## Background
A purchasing body for public hospitals runs depots where pallets move between floor stations and racks over two shifts. Drivers are scarce. It invites tenders for a driverless pallet stacker truck that a walking operator can also take over by hand. Planned volume is 400 trucks a year.

## Goals
- Carry 1,600 kg at a load centre of 600 mm, on 800 x 1,200 mm pallets to EN 13698-1. They are entered from the 800 mm end, through openings 227.5 mm wide and 100 mm high, with no boards across the floor.
- Raise the forks' upper face to 2.4 m with 1,600 kg and to 4.2 m with 800 kg.
- Serve stations at a fork height of 1.4 m under a mezzanine with 2.8 m headroom, and pass doors of that height.
- With 1,600 kg, travel at 1.6 m/s, lift at 0.1 m/s, and stop from 1.6 m/s within 1.5 m.
- Find its way without tracks in the floor. Detect people ahead, behind and along both flanks, and obstacles that overhang its path.

## Constraints
- At most 2,600 mm long and 1,050 mm wide, and 1,750 kg with its battery, because of the depots' goods lifts.
- Indoors, 5 to 40 °C, on concrete with hollows and crests of 5 mm.
- 24 V, to suit the depots' chargers. It charges in breaks, and the battery must come out without overhead tackle.
- EN ISO 3691-4, with stability to ISO 22915-4.
- Depot fitters must reach drive and controls with hand tools.
- A middle-priced product: tenders are compared on cost over the truck's life.
- The maker is a truck builder with machining, welding, cutting, bending and coating shops. Its suppliers cover castings, forgings, extrusions, mouldings, rubber, gears, hydraulics and electronics.

**Design reasoning**

## What stopping and lifting ask for

At the mass limit the laden truck weighs 1,750 + 1,600 = 3,350 kg. Allowing 0.2 s for reaction, 1.18 m remains to stop from 1.6 m/s. That needs 1.6² / (2 x 1.18) = 1.08 m/s², or 3.6 kN at the floor. With a friction of 0.6, a single braked wheel must be pressed down with about 6.1 kN, even over a hollow.

The load weighs 15.7 kN and stands 600 mm behind the fork face. Lifting is short but heavy, so the pump sets the battery current.

## Where the weight goes: the main choices

| Question | Chosen | Alternative, and why it loses |
|---|---|---|
| What balances the load? | Wheeled arms under the forks | Counterweight: the length limit leaves a 1,400 mm body. With its centre 550 mm ahead of the axle next to the forks and the load 750 mm behind it, balance alone takes 1,600 x 750 / 550 = 2,180 kg |
| How many mast stages? | Three, with full free lift | Two: even with the mast 2,800 mm high, the forks reach only about 4.05 m |
| What supports the drive end? | Central drive wheel and two castors | Drive wheel alone: the support is 96 mm wide each side at the fork face, against 235 mm |
| Is the drive wheel fixed or sprung? | Sprung | Fixed: it hangs free over a 5 mm hollow while the castors carry |
| How does the tiller steer? | By sensors | By linkage: the tiller would swing whenever the truck steers itself |

## Forks and wheels in one pallet opening

Fork and arm share 227.5 x 100 mm. The fork is 190 mm wide and 90 mm high when lowered. Its 5 mm skin passes 3 mm over an arm 114 mm wide, and the heels pass the arm with 8 mm each side.

The load centre lies 200 mm inside the load-wheel bogies, so at rest the load can't tip the truck over its arms. The load puts 1,600 x 1,415 / 1,615 = 1,402 kg on four wheels, 350 kg each; they are rated at 800 kg. With the truck's own weight, less the drive wheel's 6.2 kN, and the load centred, it is at most (3,350 - 632) / 4 = 680 kg.

At the fork's root two 20 mm heels are 67 mm deep. They alone bear 7.85 kN x 580 mm / 29.9 cm³ = 152 MPa, and some 170 MPa at the corner's cut edge. The corner is relieved at 45 mm radius, and the face plate ends above it, so no weld crosses the root.

## A mast that stays low at first

Nested channels, 108 x 36 mm with 15 mm walls, run 4 mm apart. Two strokes of 1,525 mm and 1,560 mm of free fork travel lift the forks from 90 to 4,700 mm.

The free lift must move first. Its 60 mm ram needs 122 bar for load and carriage, against up to 163 bar in the two 40 mm main rams. At a fork height of 1.4 m no part of the truck stands above the navigation laser, at 2,525 mm.

Carriage rollers 475 mm apart carry 15.7 kN x 770 / 475 / 2 = 12.7 kN each. That presses on the rail with some 800 to 850 MPa, which is high even for the channels' S450J2.

## Pressing the drive wheel down, but not the truck over

With the castors on a crest and the drive wheel in a hollow, or the reverse, the floor differs by 5 + 5 = 10 mm. With 6 mm of travel the wheel would hang free there and brake nothing, so the cradle travels 11 mm each way. The plate under it is 15 mm thick, which leaves 2 mm above the steering gear at its highest.

Each spring gives 65 N/mm and is compressed 51 mm, so it presses with 3.3 kN. With the unit's 110 kg the tyre carries 7.7 kN, and 6.2 kN at the end of its downward travel. Fitted, the springs are 187 mm long, so that the pump's bolts pass over their caps.

Those springs would also push a leaning truck further over. Two hydraulic cylinders of 24 mm stroke therefore lock the cradle before the mast goes out. Their valves shut without current, and a switch on each shows the safety controller that it has shut.

| Axis | Needs | Has |
|---|---|---|
| Traction | 2 % rolling drag of 3,350 kg, 657 N x 0.115 m = 76 N m | 135 N m, peak 350; 20:1 gives 1.99 m/s at 3,300 rpm |
| Steering | 0.6 x 9.1 kN x 70 mm / 4 = 96 N m | 200 N m, peak 400, through 40:1 and 104/17 teeth |
| Free lift | 1,760 kg x 2 = 35 kN | 50 kN; forks at 130 mm/s |
| Main lift | 41 kN, stages included | 45 kN; forks at 140 mm/s |

The brake is set to 23 N m: 23 x 20 / 0.115 = 4.0 kN at the floor. Its 460 N m at the wheel stays under the bevel set's 500 N m only if the brake never exceeds 25 N m; its maker must state the scatter. A four-point slewing ring is the steering axis's only bearing. The traction motor stands on the cradle and doesn't steer, so its cables don't twist.

## Pieces for 400 trucks a year

At this volume cutting programs beat press tools. Tools are kept for shapes that plate can't give.

| Pieces | Material | Process and what it asks |
|---|---|---|
| Main chassis plates, arms, mast ties, carriage | S355 | Laser or plasma, some sawn box tube, then welding; flat outlines |
| Mast rails | S450J2, entered as S355 | Sawn from rolled channel |
| Fork skins | S355MC | Laser, bent at 5 mm radius |
| Skirt, bumper, sensor head, tiller arm | S235 | Laser and bend, sawn box tube |
| Console shell | DC01, 2 mm | Laser and bend |
| Gear case | Ductile iron | Sand casting with one core; draft, then three set-ups |
| Gear wheel, motor and steering pinions | 16MnCr5 | Hobbed, case-hardened, bores ground |
| Steering gear, sheaves | C45 | Hobbed; turned with hardened grooves |
| Wheel shaft, guide posts, axle and sheave pins | 42CrMo4 | Turned and ground |
| Nose and top covers, cowls | ABS | Injection moulding; draft and even 3 mm walls |
| Side covers | ABS | Vacuum-formed on one-sided tools |
| Tiller shells | PA6-GF30 | Injection moulding |
| Mast guard | Polycarbonate | Routed flat |

Motors, brake, bevel set, cylinders, power pack, wheels, bearings, chains, battery, controllers and sensors are bought.

## Seeing round the truck

A 270° scanner sits in each front corner pod. The pods stand out beyond the 770 mm body, to 930 mm, so that both scanners see along the flanks. A third scanner looks back over the arms, which works only while the forks travel about 300 mm high. Lower forks blind it, so two more safety scanners, one beside each end of the fork face, must look back over them on the way into floor pallets. Their brackets have to clear the moving carriage, and their leads need a way past the mast's foot to the safety controller; both are still to be worked out. A boom carries a tilted scanner for overhanging obstacles, and the navigation laser stands over the head.

## Leads that move with the mast

Battery cables of 70 mm² pass a disconnect switch, a 500 A fuse and a contactor. All loads together take 470 A, and the battery gives 500 A. Peaks reach 800 A, its limit for 10 s, so the inverters must keep lift and drive from peaking together for longer. The free-lift hose and the 8 mm fork lead run over their own pulleys beside the chain sheaves. Tiller leads pass through the hollow spindle. A fan blows through the fins behind the inverters; 150 W should warm them by about 20 K.

## Putting it together and getting back in

Chassis, drive unit and mast are built separately. The gear case is lifted under the cradle and bolted to the slewing ring, then the motors go in from above. The stages are nested before the mast is bolted on. Once the forks lie true over the arms, the mast's dowel holes are reamed through both pieces.

Two screws free the top cover, which slides forward and bares the two that hold the nose. The battery slides out to the left on acetal bars.

## Check against the brief

| Target | Verdict |
|---|---|
| 1,600 kg at 600 mm | To be tested; 100 mm off centre, one fork's root bears 170 x 290 / 190 = 259 MPa and yields at 345 MPa, but its fatigue life isn't worked out, and the rail tracks are unproven |
| Pallet entry | Met; 10 mm of height to spare |
| Fork height 4.2 m | Met, 4.7 m |
| 1,600 kg at 2.4 m, 800 kg at 4.2 m; ISO 22915-4 | To be tested on a tilting platform, also with 20 mm under the locked drive wheel |
| Stations at 1.4 m, 2.8 m headroom | Met: with the forks at 1.4 m the truck stays 2,525 mm high, as in doorways |
| 1.6 m/s; 0.1 m/s lifting | Travel met, 1.99 m/s; lifting at 0.13 m/s not shown: the main rams have 45 kN for 41 kN, and friction and hose losses must still be added |
| Stop in 1.5 m | To be tested. With the drive wheel at its lowest, 0.6 x 6.2 = 3.7 kN slows 3,350 kg at 1.11 m/s², which takes 0.32 + 1.15 = 1.47 m, so there is hardly any reserve until the load-wheel brakes add some |
| Navigation, detection, EN ISO 3691-4 | Detection not met behind lowered forks; the rest to be tested |
| 2,600 x 1,050 mm | Met, about 2,360 x 930, or 770 + 2 x 96 = 962 wide with the two added scanners; the boom's scanner overhangs the bumper by 26 mm |
| 1,750 kg | 1,550 kg estimated; to be weighed |
| 5 mm hollows and crests | Met while the cradle floats, 11 mm each way against 5 + 5 = 10 mm, if a castor shim comes out and the bump nuts are reset before tyre wear takes up the 1 mm to spare, and the tyre is renewed in time once both shims are out; not met with the cradle locked, when the drive wheel can hang free or lift the castors |
| 5 to 40 °C; two shifts with charging | To be tested, once a shift's energy has been set against the battery's 7.2 kWh |
| 24 V; battery exchange | 24 V met, but the buyer must say whether the depots' chargers suit lithium-ion. Exchange not shown: 220 kg on acetal takes about 0.25 x 2,160 = 540 N to pull, so it needs a low trolley with a winch, not yet designed |
| Access with hand tools | To be tested; the control plate sits behind the drive unit |
| Price | Not costed, nor is the cost over the truck's life, which the tender needs |

Weak spots I accept:

- **Off-centre loads.** With 900 kg at 4.7 m, 100 mm off centre, I estimate 2.1 to 2.5 % of side stability, against 3.5 % asked. The safety controller therefore lets up to 800 kg rise to 4.2 m and anything heavier to 2.4 m, no higher than the brief asks. That helps, but I haven't shown that it restores 3.5 %, so loads must be centred. Each fork must also weigh its share, so that the safety controller can hold a load that lies off centre low enough to keep 3.5 %. Where a fork's share can be read surely, and how the lead runs from there, is still to be worked out.
- **The cradle lock.** Stability at height depends on it, so it is a safety function. The mast goes out only once the switches prove both valves shut. A locked drive wheel can also hang free over a hollow and brake nothing, so the load wheels need brakes, worked through the hollow arms. Which brake fits between an arm's bars, 90 mm apart, and what works it is still to be worked out. On a crest the locked wheel lifts the castors, and the truck leans until one lands. If the cradle was locked 10 mm down, with the wheel in a hollow and the castors on a crest, and the truck then creeps to the reverse, the wheel stands 10 + 10 = 20 mm too low: 20 mm over 276 mm is 7.2 %. That would tip a truck that just meets the 3.5 % asked, so either the lock must follow the floor at creep speed or the height limits must come down further, below what the brief asks; the tilting platform must then confirm it.
- **Mast sway.** The slim rails let the mast lean about 70 mm at full height. The computer must correct for it.
- **Rail tracks.** Their contact pressure needs an endurance test.
- **Castors.** An off-centre rated load brings one to about 600 of its 650 kg. Where the locked drive wheel hangs free, the castors take over its 7.7 kN as well, some 390 kg each, and that one comes to about 990 kg. Stronger castors that fit the same room are still to be found.

## Still able to tip or run on

The model that follows doesn't yet have the two added scanners, the weighing forks, the load-wheel brakes or the stronger castors. All four hold up its release, and so does the tilting test of the height limits, because without them the truck can tip or hit someone.

design.py (build123d, millimetres) builds the pieces and their assembly, and ends with product, the parts list, where each made piece names the folder of its shop programs. Its other words: bodies: what moves as one, the first standing still; joins: how the copies of a body hold; joints: a tree, each at 0 in the pose drawn; stops: copies that meet at the end of a range; loops: pins that close a linkage; couples: gears, screws, belts and cables; rolls: how it runs on the floor; springs: their two ends; cables: drawn only; order: each copy with the way it comes from, and how far; show: about six seconds of the product at work; along: threaded on before the wire is fixed; carries: the load of its use; yearly: how many are made in a year; spec: the ratings, loads, sizes and flows of such a product; drives: what moves each axis; tools: tool points with their payload; tolerances: datums, sizes and fits that matter, by piece. Part 1 of 7:

FILE: design.py
"""Driverless support-arm stacker, 1600 kg, three-stage mast with free lift.

x runs across the truck, y from the bumper to the fork tips, z up from the floor.
"""
import functools
import math

from build123d import *


UP, DOWN, RIGHT, LEFT, AFT, FORE = (0, 0, 1), (0, 0, -1), (1, 0, 0), (-1, 0, 0), (0, 1, 0), (0, -1, 0)
SIDES = (1, -1)
CLEAR = {3: 3.4, 4: 4.5, 5: 5.5, 6: 6.6, 8: 9, 10: 11, 12: 13.5, 16: 17.5}  # ISO 273 clearance holes
PITCH = {3: 0.5, 4: 0.7, 5: 0.8, 6: 1, 8: 1.25, 10: 1.5, 12: 1.75, 16: 2, 22: 1.5}
PRESS = 0.02  # a pressed pin is this much over its hole
SEAT = 0.012  # a rolling bearing's journal is this much over its bore, k5
SEAT_R = (47 - SEAT) / 2  # the housing of a bearing 6204 or 6005, N7
SLIP = 0.04  # a running or slip fit is this much under
WIDE_SLIP = 0.15  # and one of 200 or more across
LEAD = 0.5  # lead-in chamfer
EDGE_BREAK = 0.3  # on the cut edges of plates that a hand meets

# ---------------------------------------------------------------- body and covers
BODY_HALF, SIDE_T = 385, 8
INSIDE = BODY_HALF - SIDE_T
GROUND, BODY_REAR = 35, 970
DECK_Y, DECK_Z, DECK_SLOPE = 400, 856, 5.5  # the top of the body falls toward the mast
NOSE_Y, NOSE_Z, NOSE_LEAN = 102, 240, 3  # the foremost line of the covers leans back
SEAM_X, SEAM_Y, SEAM_GAP = 262, 152, 2  # where nose and top cover meet the side covers
WALL, DRAFT = 3, 1.5  # plastic covers
INSIDE_R, SHUT_OFF = WALL / 2, 3  # a moulding's inside corners, with one wall more on their outside; the lean of openings where core shuts on cavity
NOSE_FOOT_HALF, NOSE_KNEE_Z = 236, 360
BROW = [(0, 640, 50), (72, 688, 90), (SEAM_X + 8, 706)]  # the seam between nose and top cover, from its middle
FACET_Z, FACET_Y = 570, 128  # the flat in the lower nose: where it starts, and its foot
BROW_POCKET = (38, 668, 3)  # the U over the middle of that seam: half width, foot, depth at its foot
BROW_RAMP = 60  # inside the cover its flank leans so far, and leaves no notch
TOP_COVER_END, TILLER_HOLE = 520, 102
SLOT_COVER_Y, SLOT_SCREWS = 305, [(s * 28, 100) for s in SIDES]  # the top cover is slotted behind the tiller, and slides off to the front
SIDE_PULL, SIDE_FOOT, SIDE_END = 35, (155, 345), 806  # the side cover is formed at this angle, and trimmed along it
STEPS = [(790, 878, 140, 147, 470, 45, 8, 10), (860, 914, 122, 170, 446, 75, 38, 14)]  # z0, z1, half width, y0, y1, corner, draft, edge
TRAY = (194, -26, 84, 130, 16)  # x, along the deck, width, length, depth
NICHE = (84, 210, 882)  # the pen tray in the front of the upper step: half width, rear, floor
LEDGE_T, LEDGE, REAR_TAB = 6, (80, 186), (313, 353)  # along the deck
LEDGE_NOTCH = (176, 158)  # the power pack lifts out through it
SLEEVE_D, SLEEVE_FLANGE, COVER_HOLE, GUARD_HOLE = 8.8, 1, 9, 10  # screws through plastic clamp a steel sleeve
LID = (123, 358)  # along the deck; it lifts off in front of the mast guard, and bares the battery's plug
TOP_SCREWS = [(s * 150, 100) for s in SIDES]
LID_SCREWS = [(s * 230, v) for s in SIDES for v in (172, 340)]
STRIP_SCREWS = [(320, 172), (320, 340)]
CLIP_T, CLIP_W, CLIP_H, CLIP_FOOT, CLIP_HOLE = 3, 22, 140, 44, 30  # bonded inside the orange covers
CLIP_X, CLIP_GLUE, PEG_D = (205, 305), (0.19, 0.16), 5
CARRIER_T, CARRIER_HALF, CARRIER_Y, CARRIER_SHELF = 5, 155, (152, 195, 428), 640  # it bears the top cover and steadies the top of the nose: its shelf's edge, its web and its rear
CARRIER_SCREWS, BUFFERS = [(s * 60, y) for s in SIDES for y in (245, 375)], [(s * x, y) for s in SIDES for x, y in ((235, 234), (TRAY[0], 418))]  # rubber feet, upside down, press under the top cover
RUBBER_FOOT_STUD_D = 20  # diameter at the product
RUBBER_FOOT_STUD_D2 = 16.8  # diameter at the floor
RUBBER_FOOT_STUD_H = 10  # height of the foot, without the stud
RUBBER_FOOT_STUD_STUD = 6  # stud thread: M
RUBBER_FOOT_STUD_L = 15  # stud length
RUBBER_FOOT_STUD_PLATE = 1.5  # plate thickness
BROW_CLIP_X, BROW_CLIP_H, BROW_CLIP_GLUE = 130, 82, 0.15  # bonded inside the nose, its tongue backs the top cover's edge
COWL = [(241, 137, 9), (256, 96, 20), (321, 102, 45), (404, 282, 9), (386, 295, 9), (300, 194, 200)]
COWL_TOP = [(80, 360), (165, 368, 90), (255, 280, 120), (310, 262)]
COWL_SCREWS, COWL_BOSS = [(284, 174), (345, 242)], 12

# ---------------------------------------------------------------- chassis
SKIRT_T, SKIRT_Y, SKIRT_HALF, SKIRT_TOP, SKIRT_CORNER, SKIRT_END = 6, 128, 232, 236, 300, 345
BULK_Y, BULK_T, BULK_TOP = 555, 10, 831
WALL_Y, WALL_TOP, WALL_LIP = 775, 812, (195, 850)  # the lip backs the foot of the mast guard
BAY_Y = BULK_Y + BULK_T
ARM_X, ARM_HALF, ARM_BAR, ARM_Z0, ARM_Z1, ARM_END = 190, 57, 12, 14, 82, 2095
ARM_BEVEL = 3  # outside it leads the heels in, inside it takes the weld
STRIP_T, STRIP_L = 15, 1260
BASE_T, BASE_END = 20, 1016
FOOT_Z = ARM_Z1 + BASE_T
DRIVE_Z, DRIVE_T, FLOAT = 347, 20, 11  # the sprung cradle on a level floor, and its travel each way: a crest and a hollow differ by 10
DRIVE_TOP = DRIVE_Z + DRIVE_T
PLATE_TOP, PLATE_T = DRIVE_Z - FLOAT, 15  # the welded drive plate under it; the steering gear stays 2 below it at its highest
PLATE_Z = PLATE_TOP - PLATE_T
CASTOR_X, CASTOR_Y, CASTOR_H, CASTOR_D, CASTOR_W, CASTOR_TRAIL, CASTOR_PLATE_T = 276, 412, 160, 125, 60, 30, 15
CASTOR_HOLES = [(a * 40, b * 52) for a in SIDES for b in SIDES]
CASTOR_SHIM_T, CASTOR_SHIMS = 1.5, 2  # taken out one by one as the drive tyre wears
CASTOR_SEAT = CASTOR_H + CASTOR_SHIMS * CASTOR_SHIM_T
CASTOR_TOP = CASTOR_SEAT + CASTOR_PLATE_T
BOGIE_Y, BOGIE_HALF, LOAD_D, LOAD_W, PIN_D = 1930, 55, 85, 68, 20
ROCKER_T, ROCKER_L, ROCKER_H, SHIM_T, PIN_END = 8, 118, 17.5, 2, 16
BOGIE_BUSH, BOGIE_BUSH_L = 23, 10  # each rocker turns on a wrapped bush, ISO 3547, pressed in flush with its outer face
AXLE_Z = LOAD_D / 2
BOGIE_SWING = math.degrees(math.asin((ARM_Z1 - STRIP_T - AXLE_Z) / math.hypot(ROCKER_L, ROCKER_H)) - math.atan(ROCKER_H / ROCKER_L))
DUCT_X, DUCT_D, SLOT_W = 358, 28, 22  # hose and harness pass over the battery
BULK_SLOT, WALL_SLOT = (780, 74), (735, 114)  # middle and length
NUT_PLATE_T, NUT_PITCH = 8, 34  # welded behind a wall and tapped with it
RISER = (240, 203)  # the scanners' leads rise through the drive plate
HATCH_TOP, DOOR, DOOR_T = 671, (530, 810, 55, 701), 4  # the battery slides out to the left, under a lintel 150 deep
DOOR_SCREWS = [(y, z) for y in (542, 798) for z in (130, 375, 620)]
SLIDE_Y, SLIDE_W, SLIDE_T, SLIDE_HALF, SLIDE_SCREWS, SLIDE_SINK = (600, 740), 40, 12, 370, [(x, 0) for x in (-320, 0, 320)], 3

# ---------------------------------------------------------------- bumper
POD_X0, POD_X1, POD_Y0, POD_Y1, POD_R = 275, 460, 10, 400, 95
POD_FOOT_T, POD_T, POD_WALL_T, POD_WALL_H, POD_TOP = 10, 6, 5, 56, 215
POD_Z0, POD_Z1 = GROUND + POD_FOOT_T, POD_TOP - POD_T
POD_TOE, POD_LIP = 225, 5
POD_HEEL = [(BODY_HALF + 2, POD_Y1 + POD_T), (BODY_HALF + 2, 283), (366, 283)]
BEAM_H, BEAM_W, BEAM_WALL, BACK_T = 80, 50, 4, 8
BUMPER_FIXINGS = [(s * 170, 188) for s in SIDES]
BUMPER_BOLTS = [(x, z + s * NUT_PITCH / 2) for x, z in BUMPER_FIXINGS for s in SIDES]
SCANNER_AT, SCANNER_W, SCANNER_H, OPTIC_H = (368, 102), 96, 58, 46
SCANNER_HOLES = [(0, -34), (34, 0)]
SPY_D, SPY_TURN = 28, -45  # the scanner's status display shows through a hole in the pod's corner

# ---------------------------------------------------------------- drive and steering unit
STEER_Y, STEER_RANGE = 315, 95
WHEEL_D, WHEEL_W, STUD_PCD, HUB_D = 230, 70, 78, 45
WHEEL_Z = WHEEL_D / 2
NUT_HOLE_Z, NUT_HOLE_D = WHEEL_Z + STUD_PCD / 2, 40  # the wheel nuts are reached through the bumper
FIRST_M, FIRST_Z1, FIRST_Z2, BEVEL_RATIO = 1.5, 20, 80, 5
STEER_M, STEER_Z1, STEER_Z2 = 3, 17, 104
BACKLASH = 0.08  # of the module, off each gear
SHAFT_X = FIRST_M * (FIRST_Z1 + FIRST_Z2) / 2
STEER_X = -STEER_M * (STEER_Z1 + STEER_Z2) / 2
CASE_NOSE, CASE_FACE, CASE_R, CHAMBER_R, MOUTH_D, MOUTH_L = -4, 112, 85, 66, 136, 14
NECK_R, NECK_BORE, NECK_CLEAR = 35, 52 - SEAT, 48.5
NECK_FLARE = 5  # so far under the pan the neck widens at 45 degrees, to back the retainer's blind holes
PAN_X, PAN_R, PAN_KEEL, PAN_FLOOR, PAN_TOP, PAN_ROOM, PAN_SPOT = 40, 108, 234, 246, 288, 65, 84
CUP_D, CUP_X, TAPER_T, CONE_B, SHAFT_D, SEAL_D = 72, 6, 18.25, 17, 35, 62  # taper roller bearings 30207
CUP_BORE = CUP_D - 2 * PRESS
PINION_D, PINION_T, PINION_B, PINION_C, PINION_SEAT_Z = 25, 16.25, 15, 13, 186  # taper roller bearings 30205, back to back: bore, width, cone, cup
NECK_SEAT_Z, GEAR_HUB_Z = PINION_SEAT_Z + PINION_T - PINION_C, PAN_FLOOR + PINION_T - PINION_C
MESH_SHIM = 0.5  # chosen at assembly: one sets the bevel pinion's height, one the crown wheel's backlash
SEAL_X, BORE_LEAD, COVER_FLOOR = -2.5, (1, 30), 131  # a bore's lead-in: how wide, and its angle
FLANGE_X0, FLANGE_X1, CROWN_X, CONE2_X = -21, -8, 82, 96
CROWN_KEY = (10, 12.5, 20.5, 25.5, 81.5)  # DIN 6885: width, from and to along the radius, from and to along the shaft
COVER_PCD, COVER_T, RETAINER_PCD, RETAINER_T = 154, 10, 68, 3
RETAINER_COUNT = 6  # screws of the ring that takes the bevel pinion's thrust
CASE_BOLTS = [(78, 84), (78, -84), (0, 66), (0, -66), (-53, 0)]
CASE_DOWELS = [(-34, 48), (-34, -48)]  # a round dowel locates the steering gear, and a diamond pin clocks it
CASE_DOWEL_D, CASE_DOWEL_L, CASE_DOWEL_SUNK = 8, 24, 11
DIAMOND_SHANK, DIAMOND_SUNK, DIAMOND_HEAD, DIAMOND_LAND = 6, 9, 10, 1.6  # DIN 6321 C, size 8
GEAR_Z0, GEAR_Z1, PINION_Z0, PINION_W, PINION_NUT_H = 254, 274, 253, 24, 9
GEAR_HUB_D = 37  # it bears on the upper cone and closes the keyway
STEER_GEAR_T, GEAR_SPIGOT_H, RING_SEAT, MOTOR_SPIGOT_H = 20, 5, 3, 4  # spigots centre gear, slewing ring and motor on one another
RING_Z = PAN_TOP + STEER_GEAR_T
RING_BORE, RING_OD, RING_PCD, INNER_PCD, INNER_TOP, RING_HOLE = 160, 295, 270, 190, 343, 210
MOTOR_D, MOTOR_FLANGE_D, MOTOR_FLANGE_T, MOTOR_PCD, MOTOR_TOP = 164, 250, 12, 230, 580  # the motor stands still on the cradle, so no cable twists
MOTOR_NOSE, NOSE_SEAL_D, NOSE_SEAL_W, NOSE_CLEAR = 50, 72, 8, 58  # its nose passes a lip seal in the steering gear: the slewing ring is the only bearing of that axis
BRAKE_D, BRAKE_L, BRAKE_PCD, ENCODER_H, CLAMP_RING = 148, 55, 132, 16, 8
GEARMOTOR_PCD, GEARMOTOR_SPIGOT, GEARMOTOR_TOP = 88, 60, 590
STEER_SENSOR, TOOTH_GAP = (-110, 425), 1
GUIDE_X, GUIDE_D, GUIDE_BUSH, GUIDE_BUSH_L, SLEEVE_OD = 282, 40, 44, 40, 56  # the cradle slides on a post each side of the wheel
GUIDE_FLANGE_D, GUIDE_FLANGE_T, GUIDE_PCD, GUIDE_BORE, GUIDE_END = 86, 12, 68, 14, CASTOR_TOP + FLOAT + 3
GUIDE_SEAT_Z = GUIDE_END + FLOAT  # the shoulder under the lower bush
SPRING_D, SPRING_WIRE, SPRING_COILS, SPRING_FREE, SPRING_L = 50, 9, 15, 238, 187  # 65 N/mm and 3.3 kN each: with the unit's weight, 7.7 kN on the tyre, and 6.2 kN at its lowest; the pump bolts pass over the caps
SPRING_Z, SPRING_SPIGOT, SPIGOT_H, CAP_T = DRIVE_TOP + GUIDE_FLANGE_T, 30, 8, 8
TIE_ROD_Z, TIE_ROD_L, NUT_12 = 150, 490, 10.8
LOCK_AT, LOCK_D, LOCK_BORE, LOCK_ROD, LOCK_STROKE = (200, 238), 42, 32, 16, 24  # two cylinders lock the cradle, so that the springs can't help a high load to lean the truck over
LOCK_H, LOCK_HALF, LOCK_HOLES, LOCK_COIL = 75, 40, [(-30, 0), (30, 0)], (88, 53)  # its valve's coil, with the switch at its end: how far it stands out, and how high

# ---------------------------------------------------------------- mast
MAST_Y, RAIL_D, RAIL_W, RAIL_WALL, RAIL_GAP = 960, 108, 36, 15, 4
RAIL_Y = MAST_Y - RAIL_D / 2
OUTER_X = 318
MIDDLE_X, INNER_X, CARRIAGE_X = (OUTER_X - k * (RAIL_W + RAIL_GAP) for k in (1, 2, 3))
TIE_T = 20
MAST_Z = FOOT_Z + TIE_T
OUTER_TOP, STAGE_Z0, STAGE_Z1 = 2268, 125, 2280
STROKE, FREE_STROKE, LIFT = 1525, 780, 100  # LIFT: the forks stand this far above their lowest place
ROLLER_D, ROLLER_W, TYRE_W, ROLLER_BORE, ROLLER_SPIGOT, ROLLER_SEAT = 77.6, 18, 21, 35, 25, 2.5  # each roller is picked from its grades to suit its rail, whose tracks stay bare
PAD_D, PAD_T, PAD_DISC_T, PAD_PLAY, PAD_RANGE = 28, 12, 2.5, 0.2, 2.5  # a screw in each roller pin sets its side pad so far in or out, and takes up wear
PAD_FACE = RAIL_GAP + RAIL_W - RAIL_WALL - PAD_PLAY
PAD_SEAT = PAD_FACE - PAD_T - PAD_DISC_T
STAGE_ROLLERS, CARRIAGE_ROLLERS = (165, 710), (165, 640)  # at rated load 12.8 kN and 850 MPa under each
GLIDE_Z, GLIDE_D, GLIDE_L, GLIDE_T = 2250, 8, 8, 2  # pads in the flange tips keep the top of the next stage from rubbing
GLIDE_X = (RAIL_D - RAIL_WALL) / 2
STOP_H, STOP_T = 36, 15  # a block closes the top of each inner rail
STOP_SCREWS = [(s * 20, STAGE_Z1 - STOP_H / 2) for s in SIDES]
CROWN_T, RIB_H = 25, 40
OUTER_TIE_Z, OUTER_TIE_T, INNER_TIES = 1030, 30, (200, 660, 1030)
MIDDLE_TIES, BOX_Y, BOX_D, BOX_H, BOX_WALL = (230, 720, 1270), 838, 40, 120, 5  # box ties, on a deep leg at each end, hold the middle stage square
LEG_X, LEG_T, LEG_H = 245, 15, 140
ANCHOR_TIE_Z, ANCHOR_TIE_T = 2025, 50  # the main chains pull on it
TOP_TIE_Z, TOP_TIE_H = 2225, 40
TIE_Y0, TIE_Y1, TIE_HALF, INNER_TIE_T, INNER_TIE_H = 766, 810, 340, 15, 120
INNER_TIE_Y = RAIL_Y + RAIL_WALL - 3  # the inner ties stand back from the track of the carriage's rollers
MAST_BOLTS = [(s * x, y) for s in SIDES for x, y in ((340, 825), (352, 945))]
MAST_DOWELS, DOWEL_D = [(s * 352, 885) for s in SIDES], 12  # reamed once the forks lie true over the support arms
RAM_X, RAM_Y, RAM_D, RAM_ROD, RAM_TOP, RAM_FLOOR = 290, 875, 52, 40, 2090, 150
RAM_SCREWS, RAM_EYE = [(-16, -42), (16, -42)], (0, -42)
FREE_Y, FREE_D, FREE_ROD, FREE_Z, FREE_TOP, FREE_PIN_Z, FREE_HEAD = 985, 75, 60, 200, 1270, 1350, 35
FREE_SCREWS, CLAMP_X, CLAMP_EAR = [(-50, 0), (50, 0)], 50, 15
SHEAVE_D, SHEAVE_W, SHEAVE_TREAD, SHEAVE_GROOVE, CHAIN_D, CHAIN_OFF, HOSE_OFF = 112, 56, 76, 22, 14, 11, -19
SHEAVE_ROOT_R = 1  # in the corners of the hardened groove
SHEAVE_PIN_D, SHEAVE_BORE, SHEAVE_BEARING_W = 30, 55, 34  # bearing SL04 5006
PULLEY_D, PULLEY_W, PULLEY_TREAD, SPACER_D, HOSE_D, FORK_LEAD_D = 126, 21, 102, 39, 14, 8  # hose and fork lead have pulleys of their own beside the sheaves
CHAIN_R, HOSE_R, LEAD_R = (SHEAVE_TREAD + CHAIN_D) / 2, (PULLEY_TREAD + HOSE_D) / 2, (PULLEY_TREAD + FORK_LEAD_D) / 2
KEEPER_H, KEEPER_T, KEEPER_SCREWS = 66, 6, [(s * 20, 0) for s in SIDES]  # so far over the pins, the crown and a plate keep slack chains in their grooves
SHEAVE_X, SHEAVE_Y, SHEAVE_Z, LUG_T = 173, 833, STAGE_Z1 - KEEPER_H, 12
FREE_SHEAVE_X = FREE_HEAD + SHIM_T + SHEAVE_W / 2
CHAIN_X, HOSE_X = SHEAVE_X + CHAIN_OFF, SHEAVE_X + HOSE_OFF
FREE_CHAIN_X, FREE_HOSE_X = FREE_SHEAVE_X + CHAIN_OFF, FREE_SHEAVE_X + HOSE_OFF
LUG_X = SHEAVE_W / 2 + SHIM_T
LUG_PLAY = 1  # on both faces of each welded lug; bearing and pin are pressed, and a shim chosen at assembly, 0.5 to 2, fills the play beside the pulley
LUG_OUT = LUG_X + LUG_T + 2 * LUG_PLAY
SHELF_Z, YOKE_Z = FREE_Z - TIE_T, INNER_TIES[-1] - TIE_T
ANCHOR_H, TAKE_UP, NUT_16 = 62, 16, 14.8  # an anchor takes up one pitch of its chain
STAY_T, STAY_Z, STAY_FOOT = 15, 950, (492, 785)
STAY = [(468, 728, 10), (468, 850, 40), (522, 906, 60), (775, 964, 200), (1012, 975, 10), (1012, 925, 10), (790, 925, 200), (545, 870, 30), (516, 836, 20), (516, 728, 10)]
STAY_FOOT_BOLTS, STAY_HEAD_BOLTS = [(STAY_FOOT[0], STAY_FOOT[1] + s * NUT_PITCH / 2) for s in SIDES], [(MAST_Y + s * 14, STAY_Z) for s in SIDES]
STAY_FOOT_DOWELS, STAY_HEAD_DOWELS = [(STAY_FOOT[0], STAY_FOOT[1] + s * 42) for s in SIDES], [(MAST_Y + s * 36, STAY_Z) for s in SIDES]  # they carry the stay's 10 kN
GUARD_T, GUARD_HALF, GUARD_GAP, TIE_DUCT = 5, 275, 5, (295, 795)
GUARD_X = (-240, 0, 240)
BLOCK_SCREWS, WIRE_AT = [(-28, RAM_Y - 18), (28, RAM_Y - 18)], (-108, 980)  # the height encoder stands clear of all that comes down
HOSE_Y, HOSE_END_L, MANIFOLD_H, FREE_PORT_X, G38 = 800, 45, 34, -15, (16.66, 1.337)  # the free-lift hose rises straight from the manifold; ports ISO 228
SWITCH_AT, SWITCH_H, SWITCH_SINK, SWITCH_HOLES = (-140, BOX_Y), 20, 6, [(-20, 0), (20, 0)]  # the mast switch on the foot, and its magnet under the middle stage
WIRE_HOLES = [(-34, 0), (34, 0)]

# ---------------------------------------------------------------- carriage, as lowered
FACE_Y, FACE_T, FORK_L, FORK_W, FORK_H, FORK_T, FORK_R, FORK_TOP = 1130, 12, 1200, 190, 60, 5, 5, 90
HEEL_Y0, HEEL_Y1, HEEL_T, HEEL_X, HEEL_LOW, HEEL_R = 1022, FACE_Y - FACE_T, 20, 65, 18, 45  # the heels pass the support arms with 8 a side
FORK_ROOT, FORK_SHOULDER, FACE_LOW, FACE_SILL = 1060, 1150, 170, (75, 120)  # the fork's skin runs back between the heels, and the face plate ends above their radius: no weld crosses the root, whose cut edge bears 170 MPa at rated load
CARRIAGE_TOP, CARRIAGE_HALF, WING_HALF, WING_Z = 680, 285, 385, (30, 205)
FORK_TIP = FACE_Y + FORK_L
FORK_STOCK = "cold-forming plate S355MC, EN 10149-2"
TIP_L, TIP_HALF, TIP_T, TIP_RUN, TIP_WALL = 150, 40, 20, 180, 20  # a solid nose leads the fork into the pallet
TIP_Z = FORK_TOP - FORK_T - TIP_T
FORK_WINDOW = (38, 22)  # over each load wheel: half width and half length
ANCHOR_PLATE_Z = 250
HOOP_D, HOOP_WALL, HOOP_HALF, HOOP_TOP, HOOP_R, HOOP_Y, BAR_D = 20, 3, 262, 1055, 50, 1108, 10
HOOP_FOOT, HOOP_BARS = CARRIAGE_TOP + TIE_T, (760, 875, 990)
CAMERA_Z, EYE_AT, HEEL_DUCT, HEEL_DUCT_D = 185, (345, 120), (1072, 110), 16

# ---------------------------------------------------------------- sensor head
HEAD_Z0, HEAD_Z1, HEAD_T, CHEEK_T = ANCHOR_TIE_Z + ANCHOR_TIE_T, 2315, 10, 3
HEAD_PLAN = [(254, 662), (344, 760), (344, 985)]
POST_Y, POST_W, POST_D, POST_WALL, POST_DUCT_Z, POST_DUCT_D = 600, 80, 50, 3, 2130, 25
BOOM_Y, BOOM_H, BOOM_WALL = 85, 30, 4
BOOM_RUN, BOOM_LEADS, LEAD_HOLE = HEAD_Z1 - 18, (-20, 0, 20), 12  # the leads run inside the boom
HEAD_BOLTS = [(s * 330, y) for s in SIDES for y in (800, 950)]
STAND_Y, STAND_W, STAND_L, STAND_H = 618, 150, 140, 80
LASER_HOLES, RADIO_HOLES, STAND_HOLES = [(-30, 0), (30, 0)], [(-25, -58), (25, -58)], [(-56, 47), (56, 47)]
BEACON_Y, BEACON_HOLES, SPOT_Y, SPOT_HOLES = 335, [(0, -82), (0, 82)], 112, [(-24, 0), (24, 0)]
SPOT_LEAD, CURTAIN_LEAD = (0, SPOT_Y + 55), (20, 225)
HOOD_Y, HOOD_DROP, CURTAIN_AT, CURTAIN_TILT = (25, 200), 98, (53, 2204), 130  # its scan plane meets the floor 1.9 m ahead of the bumper
CURTAIN_DEEP, CURTAIN_H, CURTAIN_OPTIC = 66, 36, (62, 70, 40)  # the window: diameters at foot and top, height
HOOD_SCREWS = [(100, 2255), (125, 2255), (110, 2223)]  # the scanner's lead is tied to them

# ---------------------------------------------------------------- console
CONSOLE_HALF, CONSOLE_Y0, CONSOLE_Y1, CONSOLE_Z0, CONSOLE_Z1, CONSOLE_T, CONSOLE_R = 345, 540, 752, 1195, 1343, 2, 23  # at full lock the grips stay 25 clear, ISO 13854
FLOOR_T = 5  # the floor, and the rails under the lid
HUMP = (190, 232, 35)  # half width at its top and foot, height
BRACKET_T, BRACKET_BOLTS = 6, [(MAST_Y, 1105), (MAST_Y, 1165)]
DISPLAY_Z, DISPLAY, DISPLAY_HOLES = 1282, (190, 104), [(a * 87, b * 44) for a in SIDES for b in SIDES]
PANEL_HOLE = 22.3  # IEC 60947-5-1
BUTTONS, FRONT_LAMPS = [(126, 1304), (126, 1256)], [(s * 266, 1264) for s in SIDES]
STOP_AT, SIDE_LAMP, STATUS_LAMP = (602, 1266), (682, 1272), (655, 1316)
KEY_AT = (0, 1357)
SIDE_SCREWS = [(572, 1209), (650, 1209), (700, 1209), (572, 1330)]  # the leads inside are tied to them
CONSOLE_LID_SCREWS = [(s * 300, y) for s in SIDES for y in (580, 720)]
COMPUTER_AT, COMPUTER, CONSOLE_DUCT, CONSOLE_DUCT_D = (0, 665), (220, 120, 60), (295, 1225), 40

# ---------------------------------------------------------------- tiller
TILLER_Y, TILLER_TURN, TILLER_DROP = 280, 90, 80
BRIDGE_Z, BRIDGE_T, BRIDGE_HALF = 820, 12, 70
BRIDGE_BOLTS = [(s * 45, 762) for s in SIDES]
COLUMN_D, COLUMN_H, COLUMN_PCD, SPINDLE_D, SPINDLE_BORE, SPINDLE_PCD, TURN_STOP_R = 96, 85, 76, 25, 14, 44, 38
SPINDLE_END = BRIDGE_Z - BRIDGE_T - ENCODER_H - CLAMP_RING - 1
YOKE_BASE, YOKE_T, YOKE_HALF, YOKE_Y = 925, 8, 50, (240, 390)
PIVOT_Y, PIVOT_Z, PIVOT_D, BUSH_D, MAGNET = 300, 1050, 15, 17, (6, 3)
HUB_OD, HUB_HALF, HUB_SCREW_X = 26, 40.8, -20  # welded through the arm
TILLER_HALF, TILLER_T, TILLER_FRONT, TILLER_TOP = 40, 4, 238, 1290
PITCH_STOP, PITCH_STOP_D = (52, 55), 12  # from the pivot
STRUT_TOP, STRUT_FOOT = (72, 108), (12, -20)  # the gas spring's pins, from the pivot
SHROUD, SHROUD_Z = (64, 220, 414, 38), (919, 974)  # half width, front, rear, corner
GRIP_D, GRIP_Y = 26, 262
GRIP = [(30, 1288), (224, 1288, 30), (196, 1203, 75), (30, 1157)]
GRIP_WEB, GRIP_SCREWS = [(40, 1162), (150, 1194), (95, 1196, 40), (40, 1250)], [(80, 1288), (180, 1288), (104, 1177.5)]  # the screws that join the shells
HANDLE, HANDLE_FOOT, HANDLE_BACK = [(45, 1110, 0), (61, 1292, 200), (57, 1352, 26)], 1145, (320, 340)  # half width, z, corner; its back at foot and top
SHELL_SCREWS, MODULE_SCREWS, THROTTLE, THROTTLE_HOLE = [(22, 1172), (22, 1212)], [(s * 18, 1262) for s in SIDES], (GRIP_Y, 1322), 11
THROTTLE_D, THROTTLE_SEAT, THROTTLE_END, THROTTLE_PIN, THROTTLE_TURN = 10, 10, 72, 6, 35
BELLY_Z, BELLY_STROKE, STEM_TOP = 1299, 5, 1332  # the anti-crush button is pressed along the arm
BELLY_WINDOW = (48.5, BELLY_Z - BELLY_STROKE - 3, 1360, 28)  # its opening in each shell: half width, foot and top at the seam, and depth
KEY_D, KEY_Y, TILLER_KEYS = 16, (312, 316, 340), [(s * 19, z) for s in SIDES for z in (1318, 1296)] + [(0, 1272)]  # lift and lower for either thumb, held to run, and the horn

# ---------------------------------------------------------------- supply and controls
COOLER_X, COOLER_Z, COOLER_T, COOLER_HALF, COOLER_FLANGE = (-345, 125), 642, 10, 84, (98, 6)  # a finned extrusion: with the bulkhead it makes a duct, open at both ends
FIN_H, FIN_T, FIN_PITCH, FINS, COOLER_WALL, PLENUM = 30, 2, 10.5, 14, 5, (100, 15)  # 0.5 m2 of fins: 150 W warm it by about 20 K
COOLER_BOLTS = [(x, COOLER_Z + s * 91) for x in (-325, -110, 105) for s in SIDES]
FAN_AT, FAN_W, FAN_T, FAN_BORE, FAN_HUB, FAN_PITCH = (-30, 676), 92, 25, 88, 37, 82.5  # over the battery; it blows through the bulkhead
FAN_HOLES = [(a * FAN_PITCH / 2, b * FAN_PITCH / 2) for a in SIDES for b in SIDES]
VENTS, VENT_W, VENT_Z = range(-110, 111, 20), 8, (680, 790)  # the air comes in through the rear wall, and leaves under the chassis
CONTROL_PLATE, CONTROL_T = (-365, 165, 385, 538), 8
CONTROL_BOLTS = [(x, z) for x in (-350, 105) for z in (400, 525)]
DRIVES = {  # middle on the plate, and width, height, depth
    "Traction inverter": ((-130, COOLER_Z), (150, 160, 60)), "Pump inverter": ((45, COOLER_Z), (150, 160, 60)), "Steering controller": ((-280, COOLER_Z), (110, 140, 45))}
CONTROLS = {"Safety controller": ((-126, 468), (105, 120, 70)), "Converter": ((-35, 468), (70, 130, 40)), "Precharge relay": ((20, 468), (30, 90, 28)), "Contactor": ((66, 468), (50, 100, 60)),
            "Fuse holder": ((136, 468), (36, 120, 30))}
UNITS, COOLER_Y, CONTROL_Y = {**DRIVES, **CONTROLS}, BULK_Y - FIN_H - COOLER_T, BULK_Y - CONTROL_T
BOARD_AT, BOARD, BOARD_T, STANDOFF = (-260, 470), (150, 100), 1.6, 10
BOARD_PLUGS = {"supply": (55, 22), "safety": (46, -28), "console": (12, -28), "height": (-22, -28), "horn": (-50, -28)}
BOARD_HOLES = [(x, s * 44) for x in (-69, 0, 69) for s in SIDES]
PUMP_AT, TANK_H, TANK_HALF, TANK_Y, VALVE_H, PUMP_TOP = (265, 450), 374, 82, (-82, 98), 65, 812  # the tank holds 8 l of oil and stands on the castor plate; the rams take 6 l
VALVE_HALF, VALVE_Y, VALVE_MIDDLE, PUMP_BOLT_L = 60, -70, TANK_H + VALVE_H / 2, 180
COIL_Y, PRESSURE_Y = -35, 10
PUMP_BOLTS = [(PUMP_AT[0] + s * 40, CASTOR_TOP + VALVE_MIDDLE) for s in SIDES]
BATTERY_L, BATTERY_D, BATTERY_H, BATTERY_PLUG_H = 720, 204, 520, 40
BATTERY_Y, BATTERY_Z = (BAY_Y + WALL_Y) / 2, ARM_Z1 + SIDE_T + SLIDE_T
BATTERY_TOP = BATTERY_Z + BATTERY_H
BATTERY_BOLTS = [(BATTERY_Y + s * 70, 375) for s in SIDES]
POWER_DUCT, HORN_AT = (170, 775), (-300, 400)
CHARGE_AT, CHARGE_HALF = (BATTERY_Y, 540), (35, 30)  # the charging socket lies flush in the battery door
ISOLATOR_AT, ISOLATOR_HOLES, KNOB_D = (-205, 235), [(-30, 0), (30, 0)], 40  # along the deck; its knob stands through the lid
REAR_SCANNER_Y, REAR_SCANNER_HOLES, REAR_LEAD = 1064, [(-58, 0), (58, 0)], (-20, 1045)  # it looks over the support arms, and under forks that travel 300 high


# ================================================================ drawing aids
def sin(a):
    return math.sin(math.radians(a))


def cos(a):
    return math.cos(math.radians(a))


def tan(a):
    return math.tan(math.radians(a))


def at(x, y, z, axis=UP, across=None):
    """A place whose own z points along axis."""
    return Location(Plane((x, y, z), x_dir=across or (AFT if abs(axis[0]) == 1 else RIGHT), z_dir=axis))


def circle_of(diameter, count, start=0.0, centre=(0, 0)):
    return [(centre[0] + diameter / 2 * cos(start + 360 * k / count), centre[1] + diameter / 2 * sin(start + 360 * k / count)) for k in range(count)]


def shifted(points, dx, dy):
    return [(x + dx, y + dy) for x, y in points]


def mirrored(points):
    """A right half, followed by its left half."""
    return [*points, *((-p[0], *p[1:]) for p in reversed(points) if p[0])]


def path(points, closed=False):
    """Lines through (x, y) or (x, y, corner radius)."""
    edges, ends = [], []
    for k, p in enumerate(points):
        here = Vector(p[0], p[1])
        if len(p) < 3 or not p[2]:
            ends.append((here, here))
            continue
        a, b = ((Vector(*points[i % len(points)][:2]) - here).normalized() for i in (k - 1, k + 1))
        half = math.acos(a.dot(b)) / 2
        ends.append((here + a * (p[2] / math.tan(half)), here + b * (p[2] / math.tan(half))))
        edges.append(Edge.make_three_point_arc(ends[-1][0], here + (a + b).normalized() * (p[2] / math.sin(half) - p[2]), ends[-1][1]))
    edges += [Edge.make_line(a[1], b[0]) for a, b in zip(ends, ends[1:] + ends[:closed]) if (a[1] - b[0]).length > 1e-6]
    return Wire.combine(edges)[0]


def outline(points):
    face = Face(path(points, True))
    return face if face.normal_at().Z > 0 else -face


def rect(x0, x1, y0, y1, r=0):
    return outline([(x0, y0, r), (x1, y0, r), (x1, y1, r), (x0, y1, r)])


def strip(points, t, r):
    """The section of a bent sheet: points follow one face, the metal lies to their right, r is the inner radius."""
    ways = [(Vector(*b) - Vector(*a)).normalized() for a, b in zip(points, points[1:])]
    near, far = [], []
    for p, a, b in zip(points, ways[:1] + ways, ways + ways[-1:]):
        turn, out = a.cross(b).Z, Vector(a.Y + b.Y, -a.X - b.X) * (t / (1 + a.dot(b)))
        near.append((*p, 0 if abs(turn) < 1e-9 else r + t * (turn < 0)))
        far.append((p[0] + out.X, p[1] + out.Y, 0 if abs(turn) < 1e-9 else r + t * (turn > 0)))
    return outline(near + far[::-1])


def lathe(profile):
    """The half section (radius, z) of a round piece, ready to revolve about z."""
    return Plane.XZ * outline(profile)


def prism(face, start, end, plane=Plane.XY, mode=Mode.ADD):
    """Extrudes a sketch between two heights over a plane."""
    extrude(plane.offset(start) * face, end - start, dir=plane.z_dir, mode=mode)


def block(x0, x1, y0, y1, z0, z1, r=0, mode=Mode.ADD):
    prism(rect(x0, x1, y0, y1, r), z0, z1, mode=mode)


def rod(d, start, end, points=((0, 0),), plane=Plane.XY, mode=Mode.ADD):
    with Locations(*[plane.location * Pos(x, y, (start + end) / 2) for x, y in points]):
        Cylinder(d / 2, abs(end - start), mode=mode)


def cone(d, start, end, points=((0, 0),), draft=1, plane=Plane.XY, mode=Mode.ADD):
    """A moulded boss or recess, d across at its start; with a negative draft it widens."""
    with Locations(*[plane.location * Pos(x, y, (start + end) / 2) for x, y in points]):
        Cone(d / 2, d / 2 - (end - start) * tan(draft), end - start, mode=mode)


def drill(d, points=((0, 0),), start=-3000, end=3000, plane=Plane.XY):
    rod(d, start, end, points, plane, Mode.SUBTRACT)


def teeth(module, count, phase=0.0):
    """Involute teeth, 20 degrees; the first tooth's middle lies at phase."""
    pitch = module * count / 2
    base, tip, root = pitch * cos(20), pitch + module, pitch - 1.25 * module

    def point(r, middle, side):
        roll = math.acos(min(base / r, 1))
        half = (math.pi / 2 - BACKLASH) / count + tan(20) - math.radians(20) - math.tan(roll) + roll
        return Vector(r * math.cos(middle + side * half), r * math.sin(middle + side * half))

    edges, low = [], max(base, root)
    for k in range(count):
        middle, following = (math.radians(phase + 360 * i / count) for i in (k, k + 1))
        for side in SIDES:
            edges.append(Edge.make_three_point_arc(*(point(r, middle, side) for r in (low, (low + tip) / 2, tip))))
            if low > root:
                edges.append(Edge.make_line(point(root, middle, side), point(low, middle, side)))
        edges += [Edge.make_line(point(tip, middle, -1), point(tip, middle, 1)), Edge.make_line(point(root, middle, 1), point(root, following, -1))]
    face = Face(Wire.combine(edges)[0])
    return face if face.normal_at().Z > 0 else -face


def key_solid(w, x0, x1, z0, z1, mode=Mode.ADD):
    prism(rect(z0, z1, -w / 2, w / 2, w / 2 - 0.001), x0, x1, Plane((0, 0, 0), x_dir=UP, z_dir=RIGHT), mode)


def tube_profile(bore, outside, z0, z1, edge=LEAD):
    a, b = bore / 2, outside / 2
    return [(a + edge, z0), (b - edge, z0), (b, z0 + edge), (b, z1 - edge), (b - edge, z1), (a + edge, z1), (a, z1 - edge), (a, z0 + edge)]


def pin_profile(d, half, groove_at=None):
    """A pin about its middle, with grooves for circlips DIN 471 30 x 1.5 if they are placed."""
    r = d / 2
    end = [(r, groove_at), (14.3, groove_at), (14.3, groove_at + 1.6), (r, groove_at + 1.6)] if groove_at else []
    end += [(r, half - 1), (r - LEAD, half), (0, half)]
    return [(x, -z) for x, z in reversed(end)] + end


# ================================================================ the skin
DECK = at(0, DECK_Y, DECK_Z, (0, sin(DECK_SLOPE), cos(DECK_SLOPE)))
SIDE_TOOL = at(0, *SIDE_FOOT, (0, -cos(SIDE_PULL), sin(SIDE_PULL)))


def deck_z(y):
    return DECK_Z - (y - DECK_Y) * tan(DECK_SLOPE)


def nose_line(x):
    """How far back the covers stand at the foot of the nose, and the shoulder's length down the front and along the deck."""
    return NOSE_Y + (SEAM_Y - NOSE_Y) * (0.7 * (x / SEAM_X) ** 2 + 0.3 * (x / SEAM_X) ** 4), 150 + 20 * (x / SEAM_X) ** 2, 150 + 35 * (x / SEAM_X) ** 2


def flank_line(x):
    out = x - SEAM_X
    return SEAM_Y + 0.95 * out + 0.0019 * out**2, 170 - 0.4 * out, 185 - 0.5 * out


def slope_of(line, x):
    return line(x + 0.5)[0] - line(x - 0.5)[0]


def skin_section(line, x, wall):
    """Up the front, round the shoulder and along the deck, at x."""
    foot, down, along = line(x)
    slant = wall * math.hypot(1, slope_of(line, x))
    foot += slant
    drop = wall / cos(DECK_SLOPE)
    z = (deck_z(foot - NOSE_Z * tan(NOSE_LEAN)) - drop) / (1 + tan(NOSE_LEAN) * tan(DECK_SLOPE))
    front = lambda h: Vector(x, foot + (h - NOSE_Z) * tan(NOSE_LEAN), h)
    top = lambda y: Vector(x, y, deck_z(y) - drop)
    corner = front(z)
    a, b, rest = front(z - down + slant + wall / 3), top(corner.Y + along - slant - wall / 3), [top(900), Vector(x, 900, 180), front(180)]
    return Wire([Edge.make_bezier(a, corner, b), *(Edge.make_line(p, q) for p, q in zip([b, *rest], [*rest, a]))])


@functools.cache
def nose_skin(wall):
    return Solid.make_loft([skin_section(nose_line, x, wall) for x in range(-288, 289, 48)])


@functools.cache
def flank_skin(wall):
    return Solid.make_loft([skin_section(flank_line, x, wall) for x in range(240, 401, 32)])


@functools.cache
def nose_body(wall):
    top = (NOSE_Y + (FACET_Z - NOSE_Z) * tan(NOSE_LEAN), FACET_Z)
    with BuildPart() as body:
        add(nose_skin(wall))
        split(bisect_by=Plane((0, FACET_Y + wall, NOSE_Z), z_dir=(0, top[1] - NOSE_Z, FACET_Y - top[0])), keep=Keep.TOP)
    return body.part


def mound(face, height, draft, edge):
    with BuildPart() as body:
        extrude(face, height, taper=draft)
        fillet(body.faces().sort_by(Axis.Z)[-1].edges(), edge)
    return body.part


def brow_pocket(wall):
    """Its floor leans less than the skin, so it runs out toward the shoulder."""
    half, foot, depth = BROW_POCKET
    floor = Plane((0, NOSE_Y + (foot - NOSE_Z) * tan(NOSE_LEAN) + depth + wall, foot), x_dir=RIGHT, z_dir=(0, -cos(1), sin(1)))
    with BuildPart() as pocket:
        extrude(floor * outline(mirrored([(half - 4, 0, half - 6), (half + 4, 120)])), 2 * depth, taper=-BROW_RAMP if wall else 0)
        fillet(pocket.faces().sort_by_distance(floor.from_local_coords((0, 60, -1)))[0].edges(), INSIDE_R + wall)
    return pocket.part


@functools.cache
def top_body(wall):
    """The top cover's skin with the stepped pedestal of the tiller and a tray on each side."""
    x, v, width, length, depth = TRAY
    with BuildPart() as body:
        add(nose_skin(wall))
        for z0, z1, half, y0, y1, corner, draft, edge in STEPS:
            w = wall / cos(draft)
            add(Pos(0, 0, z0) * mound(rect(w - half, half - w, y0 + w, y1 - w, corner - w), z1 - z0 - wall, draft, edge - wall))
            fillet(body.edges(Select.NEW), INSIDE_R + wall)
        w = wall / cos(35)
        tray = mound(rect(-width / 2 - w, width / 2 + w, -length / 2 - w, length / 2 + w, 28 + w), 4 + depth + wall, 35, 5 + wall)
        for s in SIDES:
            add(DECK * at(s * x, v, 4, DOWN) * tray, mode=Mode.SUBTRACT)
            fillet(body.edges(Select.NEW), INSIDE_R + WALL - wall)
        half, rear, floor = NICHE
        add(at(0, rear, STEPS[-1][1] + 6, DOWN) * mound(rect(-half - wall, half + wall, -wall, 70, 14 + wall), STEPS[-1][1] + 6 - floor + wall, 6, 3 + wall), mode=Mode.SUBTRACT)
        fillet(body.edges(Select.NEW), INSIDE_R + WALL - wall)
        add(brow_pocket(wall), mode=Mode.SUBTRACT)
    return body.part


def nose_outline():
    half = SEAM_X - SEAM_GAP / 2
    return outline([(-NOSE_FOOT_HALF, NOSE_Z, 6), (NOSE_FOOT_HALF, NOSE_Z, 6), (half, NOSE_KNEE_Z, 200), (half, BROW[-1][1] - 1), *BROW[1::-1],
                    (-BROW[1][0], *BROW[1][1:]), (-half, BROW[-1][1] - 1), (-half, NOSE_KNEE_Z, 200)])


def brow_line():
    """The top cover's lower edge, from left to right."""
    right = [(p[0], p[1] + SEAM_GAP, *p[2:]) for p in BROW]
    return [(-p[0], *p[1:]) for p in right[:0:-1]] + right


def make_nose_cover():
    with BuildPart() as cover:
        add(nose_body(0))
        add(nose_body(WALL), mode=Mode.SUBTRACT)
        prism(nose_outline(), -260, 0, Plane.XZ, Mode.INTERSECT)
    return cover.part


def top_cover_limits():
    """What the top cover takes of its skin; its side edges have draft."""
    half = SEAM_X - SEAM_GAP / 2
    with BuildPart() as limits:
        prism(outline(mirrored([(half - 280 * tan(0.6), 600), (half + 120 * tan(0.6), 1000)])), -TOP_COVER_END, 0, Plane.XZ)
        prism(outline([*brow_line(), (BROW[-1][0], 500), (-BROW[-1][0], 500)]), -600, 0, Plane.XZ, Mode.SUBTRACT)
        drill(TILLER_HOLE, [(0, TILLER_Y)])
        prism(outline(mirrored([(TILLER_HOLE / 2 + 120 * tan(0.6), STEPS[-1][1] - 119), (TILLER_HOLE / 2, STEPS[-1][1] + 1)])), -600, -TILLER_Y, Plane.XZ, Mode.SUBTRACT)
    return limits.part


def make_top_cover():
    with BuildPart() as cover:
        add(top_body(0))
        add(top_cover_limits(), mode=Mode.INTERSECT)
        add(top_body(WALL), mode=Mode.SUBTRACT)
        drill(COVER_HOLE, TOP_SCREWS, -20, 20, Plane(DECK))
    return cover.part


def slot_cover_limits():
    half = (TILLER_HOLE - SEAM_GAP) / 2
    with BuildPart() as limits:
        block(-half, half, SLOT_COVER_Y, TOP_COVER_END, 800, 1000)
        drill(TILLER_HOLE, [(0, TILLER_Y)])
    return limits.part

def make_slot_cover():
    """Fills the top cover's slot, and stays on the ledge when that is taken off."""
    with BuildPart() as cover:
        add(top_body(0))
        add(slot_cover_limits(), mode=Mode.INTERSECT)
        add(top_body(WALL), mode=Mode.SUBTRACT)
        drill(COVER_HOLE, SLOT_SCREWS, -20, 20, Plane(DECK))
    return cover.part


def side_cover_length():
    return (SIDE_TOOL.inverse() * Pos(0, SIDE_END, deck_z(SIDE_END))).position.Y + 3


@functools.cache
def make_right_cover():
    """Drawn as it lies on its forming tool."""
    with BuildPart() as cover:
        add(SIDE_TOOL.inverse() * flank_skin(0))
        block(SEAM_X + SEAM_GAP / 2, INSIDE - 1, 0, side_cover_length(), -600, 600, mode=Mode.INTERSECT)
        add(SIDE_TOOL.inverse() * flank_skin(WALL), mode=Mode.SUBTRACT)
        drill(COVER_HOLE, STRIP_SCREWS, -20, 20, Plane(SIDE_TOOL.inverse() * DECK))
    return cover.part


def make_left_cover():
    with BuildPart() as cover:
        add(mirror(make_right_cover(), Plane.YZ, mode=Mode.PRIVATE))
    return cover.part


def make_battery_lid():
    half, (x, v) = SEAM_X - SEAM_GAP / 2, ISOLATOR_AT
    with BuildPart() as lid:
        block(-half, half, *LID, 0, WALL, 3)
        drill(CLEAR[6], LID_SCREWS)
        block(x - 39, x + 39, v - 25, v + 25, 0, WALL, 12, Mode.SUBTRACT)
    return lid.part


def cover_clip(line, x, hole, height=CLIP_H):
    """Its upright leg is bonded inside a cover; its foot stands on the drive plate or the carrier, under a screw or over a peg."""
    lean = tan(NOSE_LEAN) / math.hypot(1, slope_of(line, x))
    with BuildPart() as clip:
        prism(strip([(CLIP_FOOT, 0), (0, 0), (height * lean, height)], CLIP_T, CLIP_T), -CLIP_W / 2, CLIP_W / 2, Plane.YZ)
        drill(hole, [(0, CLIP_HOLE)], -1, 10)
    return clip.part


def make_nose_clip():
    return cover_clip(nose_line, CLIP_X[0], CLEAR[6])


def make_side_clip():
    return cover_clip(flank_line, CLIP_X[1], CLEAR[PEG_D])


def make_brow_clip():
    return cover_clip(nose_line, BROW_CLIP_X, CLEAR[PEG_D], BROW_CLIP_H)


def clip_place(line, x, side, glue, z=PLATE_TOP):
    y = line(x)[0] + (z - NOSE_Z) * tan(NOSE_LEAN)
    return at(side * x, y, z, UP, (1, side * slope_of(line, x), 0)) * Pos(0, WALL + glue, 0)


CLIPS = [clip_place(line, x, s, glue) for line, x, glue in zip((nose_line, flank_line), CLIP_X, CLIP_GLUE) for s in SIDES]
BROW_CLIPS = [clip_place(nose_line, BROW_CLIP_X, s, BROW_CLIP_GLUE, CARRIER_SHELF) for s in SIDES]
CLIP_SCREWS, CLIP_PEGS, BROW_PEGS = ([tuple((p * Pos(0, CLIP_HOLE, 0)).position)[:2] for p in pair] for pair in (CLIPS[:2], CLIPS[2:], BROW_CLIPS))


def make_cover_carrier():
    """Lies on the tiller's bridge, and slides off it to the front."""
    (edge, web, rear), half, top, notch = CARRIER_Y, CARRIER_HALF, BRIDGE_Z + CARRIER_T, COLUMN_D / 2 + 3
    with BuildPart() as carrier:
        prism(strip([(edge, CARRIER_SHELF), (web, CARRIER_SHELF), (web, top), (rear, top)], CARRIER_T, CARRIER_T), -SEAM_X, SEAM_X, Plane.YZ)
        prism(outline(mirrored([(half, edge, 8), (half, web + 20, 4), (248, 222, 12), (248, 260, 40), (208, rear, 14)])), 600, 900, mode=Mode.INTERSECT)
        block(-notch, notch, TILLER_Y - notch, rear + 2 * notch, BRIDGE_Z, top, notch - 1, Mode.SUBTRACT)
        prism(rect(-95, 95, CARRIER_SHELF + 35, top - 45, 25), -web - CARRIER_T, -web, Plane.XZ, Mode.SUBTRACT)
        drill(CLEAR[6], CARRIER_SCREWS)
        drill(6, BUFFERS)
        drill(PEG_D, BROW_PEGS)
    return carrier.part


def cowl_flutes(d, foot):
    """Over each screw, d across at the foot; they widen upward."""
    with BuildPart() as flutes:
        for x, y in COWL_SCREWS:
            loft([Face(Wire.make_circle(d / 2 + (z - foot) * tan(1), Plane((x, y, z), x_dir=(-1, 1, 0)))) for z in (foot, 300, 400)])
    return flutes.part


def cowl_skin(wall):
    """The outside, or with wall the room, which keeps clear of the screws' flutes."""
    with BuildPart() as body:
        extrude(Pos(0, 0, POD_TOP) * Face(path(COWL, True).offset_2d(-wall) if wall else path(COWL, True)), 160, dir=UP, taper=DRAFT)
        if wall:
            add(cowl_flutes(11.6, POD_TOP), mode=Mode.SUBTRACT)
            fillet(body.edges(Select.NEW).sort_by(SortBy.LENGTH)[-2 * len(COWL_SCREWS):], INSIDE_R)
        profile = path(COWL_TOP + [(310, 0), (80, 0)], True)
        prism(Face(profile.offset_2d(-wall) if wall else profile), 0, 500, Plane.YZ, Mode.INTERSECT)
        fillet(body.edges(Select.NEW), INSIDE_R + WALL - wall)
    return body.part


def cowl_body():
    """The outside, with a flute in the hidden wall over each screw boss."""
    with BuildPart() as body:
        add(cowl_skin(0))
        cone(9.5, POD_TOP, POD_TOP + COWL_BOSS, COWL_SCREWS)
        add(cowl_flutes(7.4, POD_TOP + COWL_BOSS), mode=Mode.SUBTRACT)
    return body.part


@functools.cache
def make_right_cowl():
    """Covers the gap between the scanner pod and the side cover."""
    with BuildPart() as cowl:
        add(cowl_body())
        add(cowl_skin(WALL), mode=Mode.SUBTRACT)
        drill(3.3, COWL_SCREWS, POD_TOP, POD_TOP + COWL_BOSS)
    return cowl.part


def make_left_cowl():
    with BuildPart() as cowl:
        add(mirror(make_right_cowl(), Plane.YZ, mode=Mode.PRIVATE))
    return cowl.part


# ================================================================ chassis
def make_side_plate():
    foot = flank_line(BODY_HALF - SIDE_T / 2)[0] + 2
    front = lambda z: foot + (z - NOSE_Z) * tan(NOSE_LEAN)
    with BuildPart() as plate:
        extrude(outline([(front(GROUND), GROUND), (BODY_REAR, GROUND, 10), (BODY_REAR, deck_z(BODY_REAR), 10), (front(863), 863, 92)]), SIDE_T)
        drill(10, STAY_FOOT_BOLTS)
        drill(DOWEL_D, STAY_FOOT_DOWELS)
    return plate.part


def make_hatch_plate():
    """The left side plate, with the battery's hatch."""
    with BuildPart() as plate:
        add(make_side_plate())
        block(BAY_Y, WALL_Y, ARM_Z1 + SIDE_T, HATCH_TOP, 0, SIDE_T, 10, Mode.SUBTRACT)
        drill(8, DOOR_SCREWS)
    return plate.part
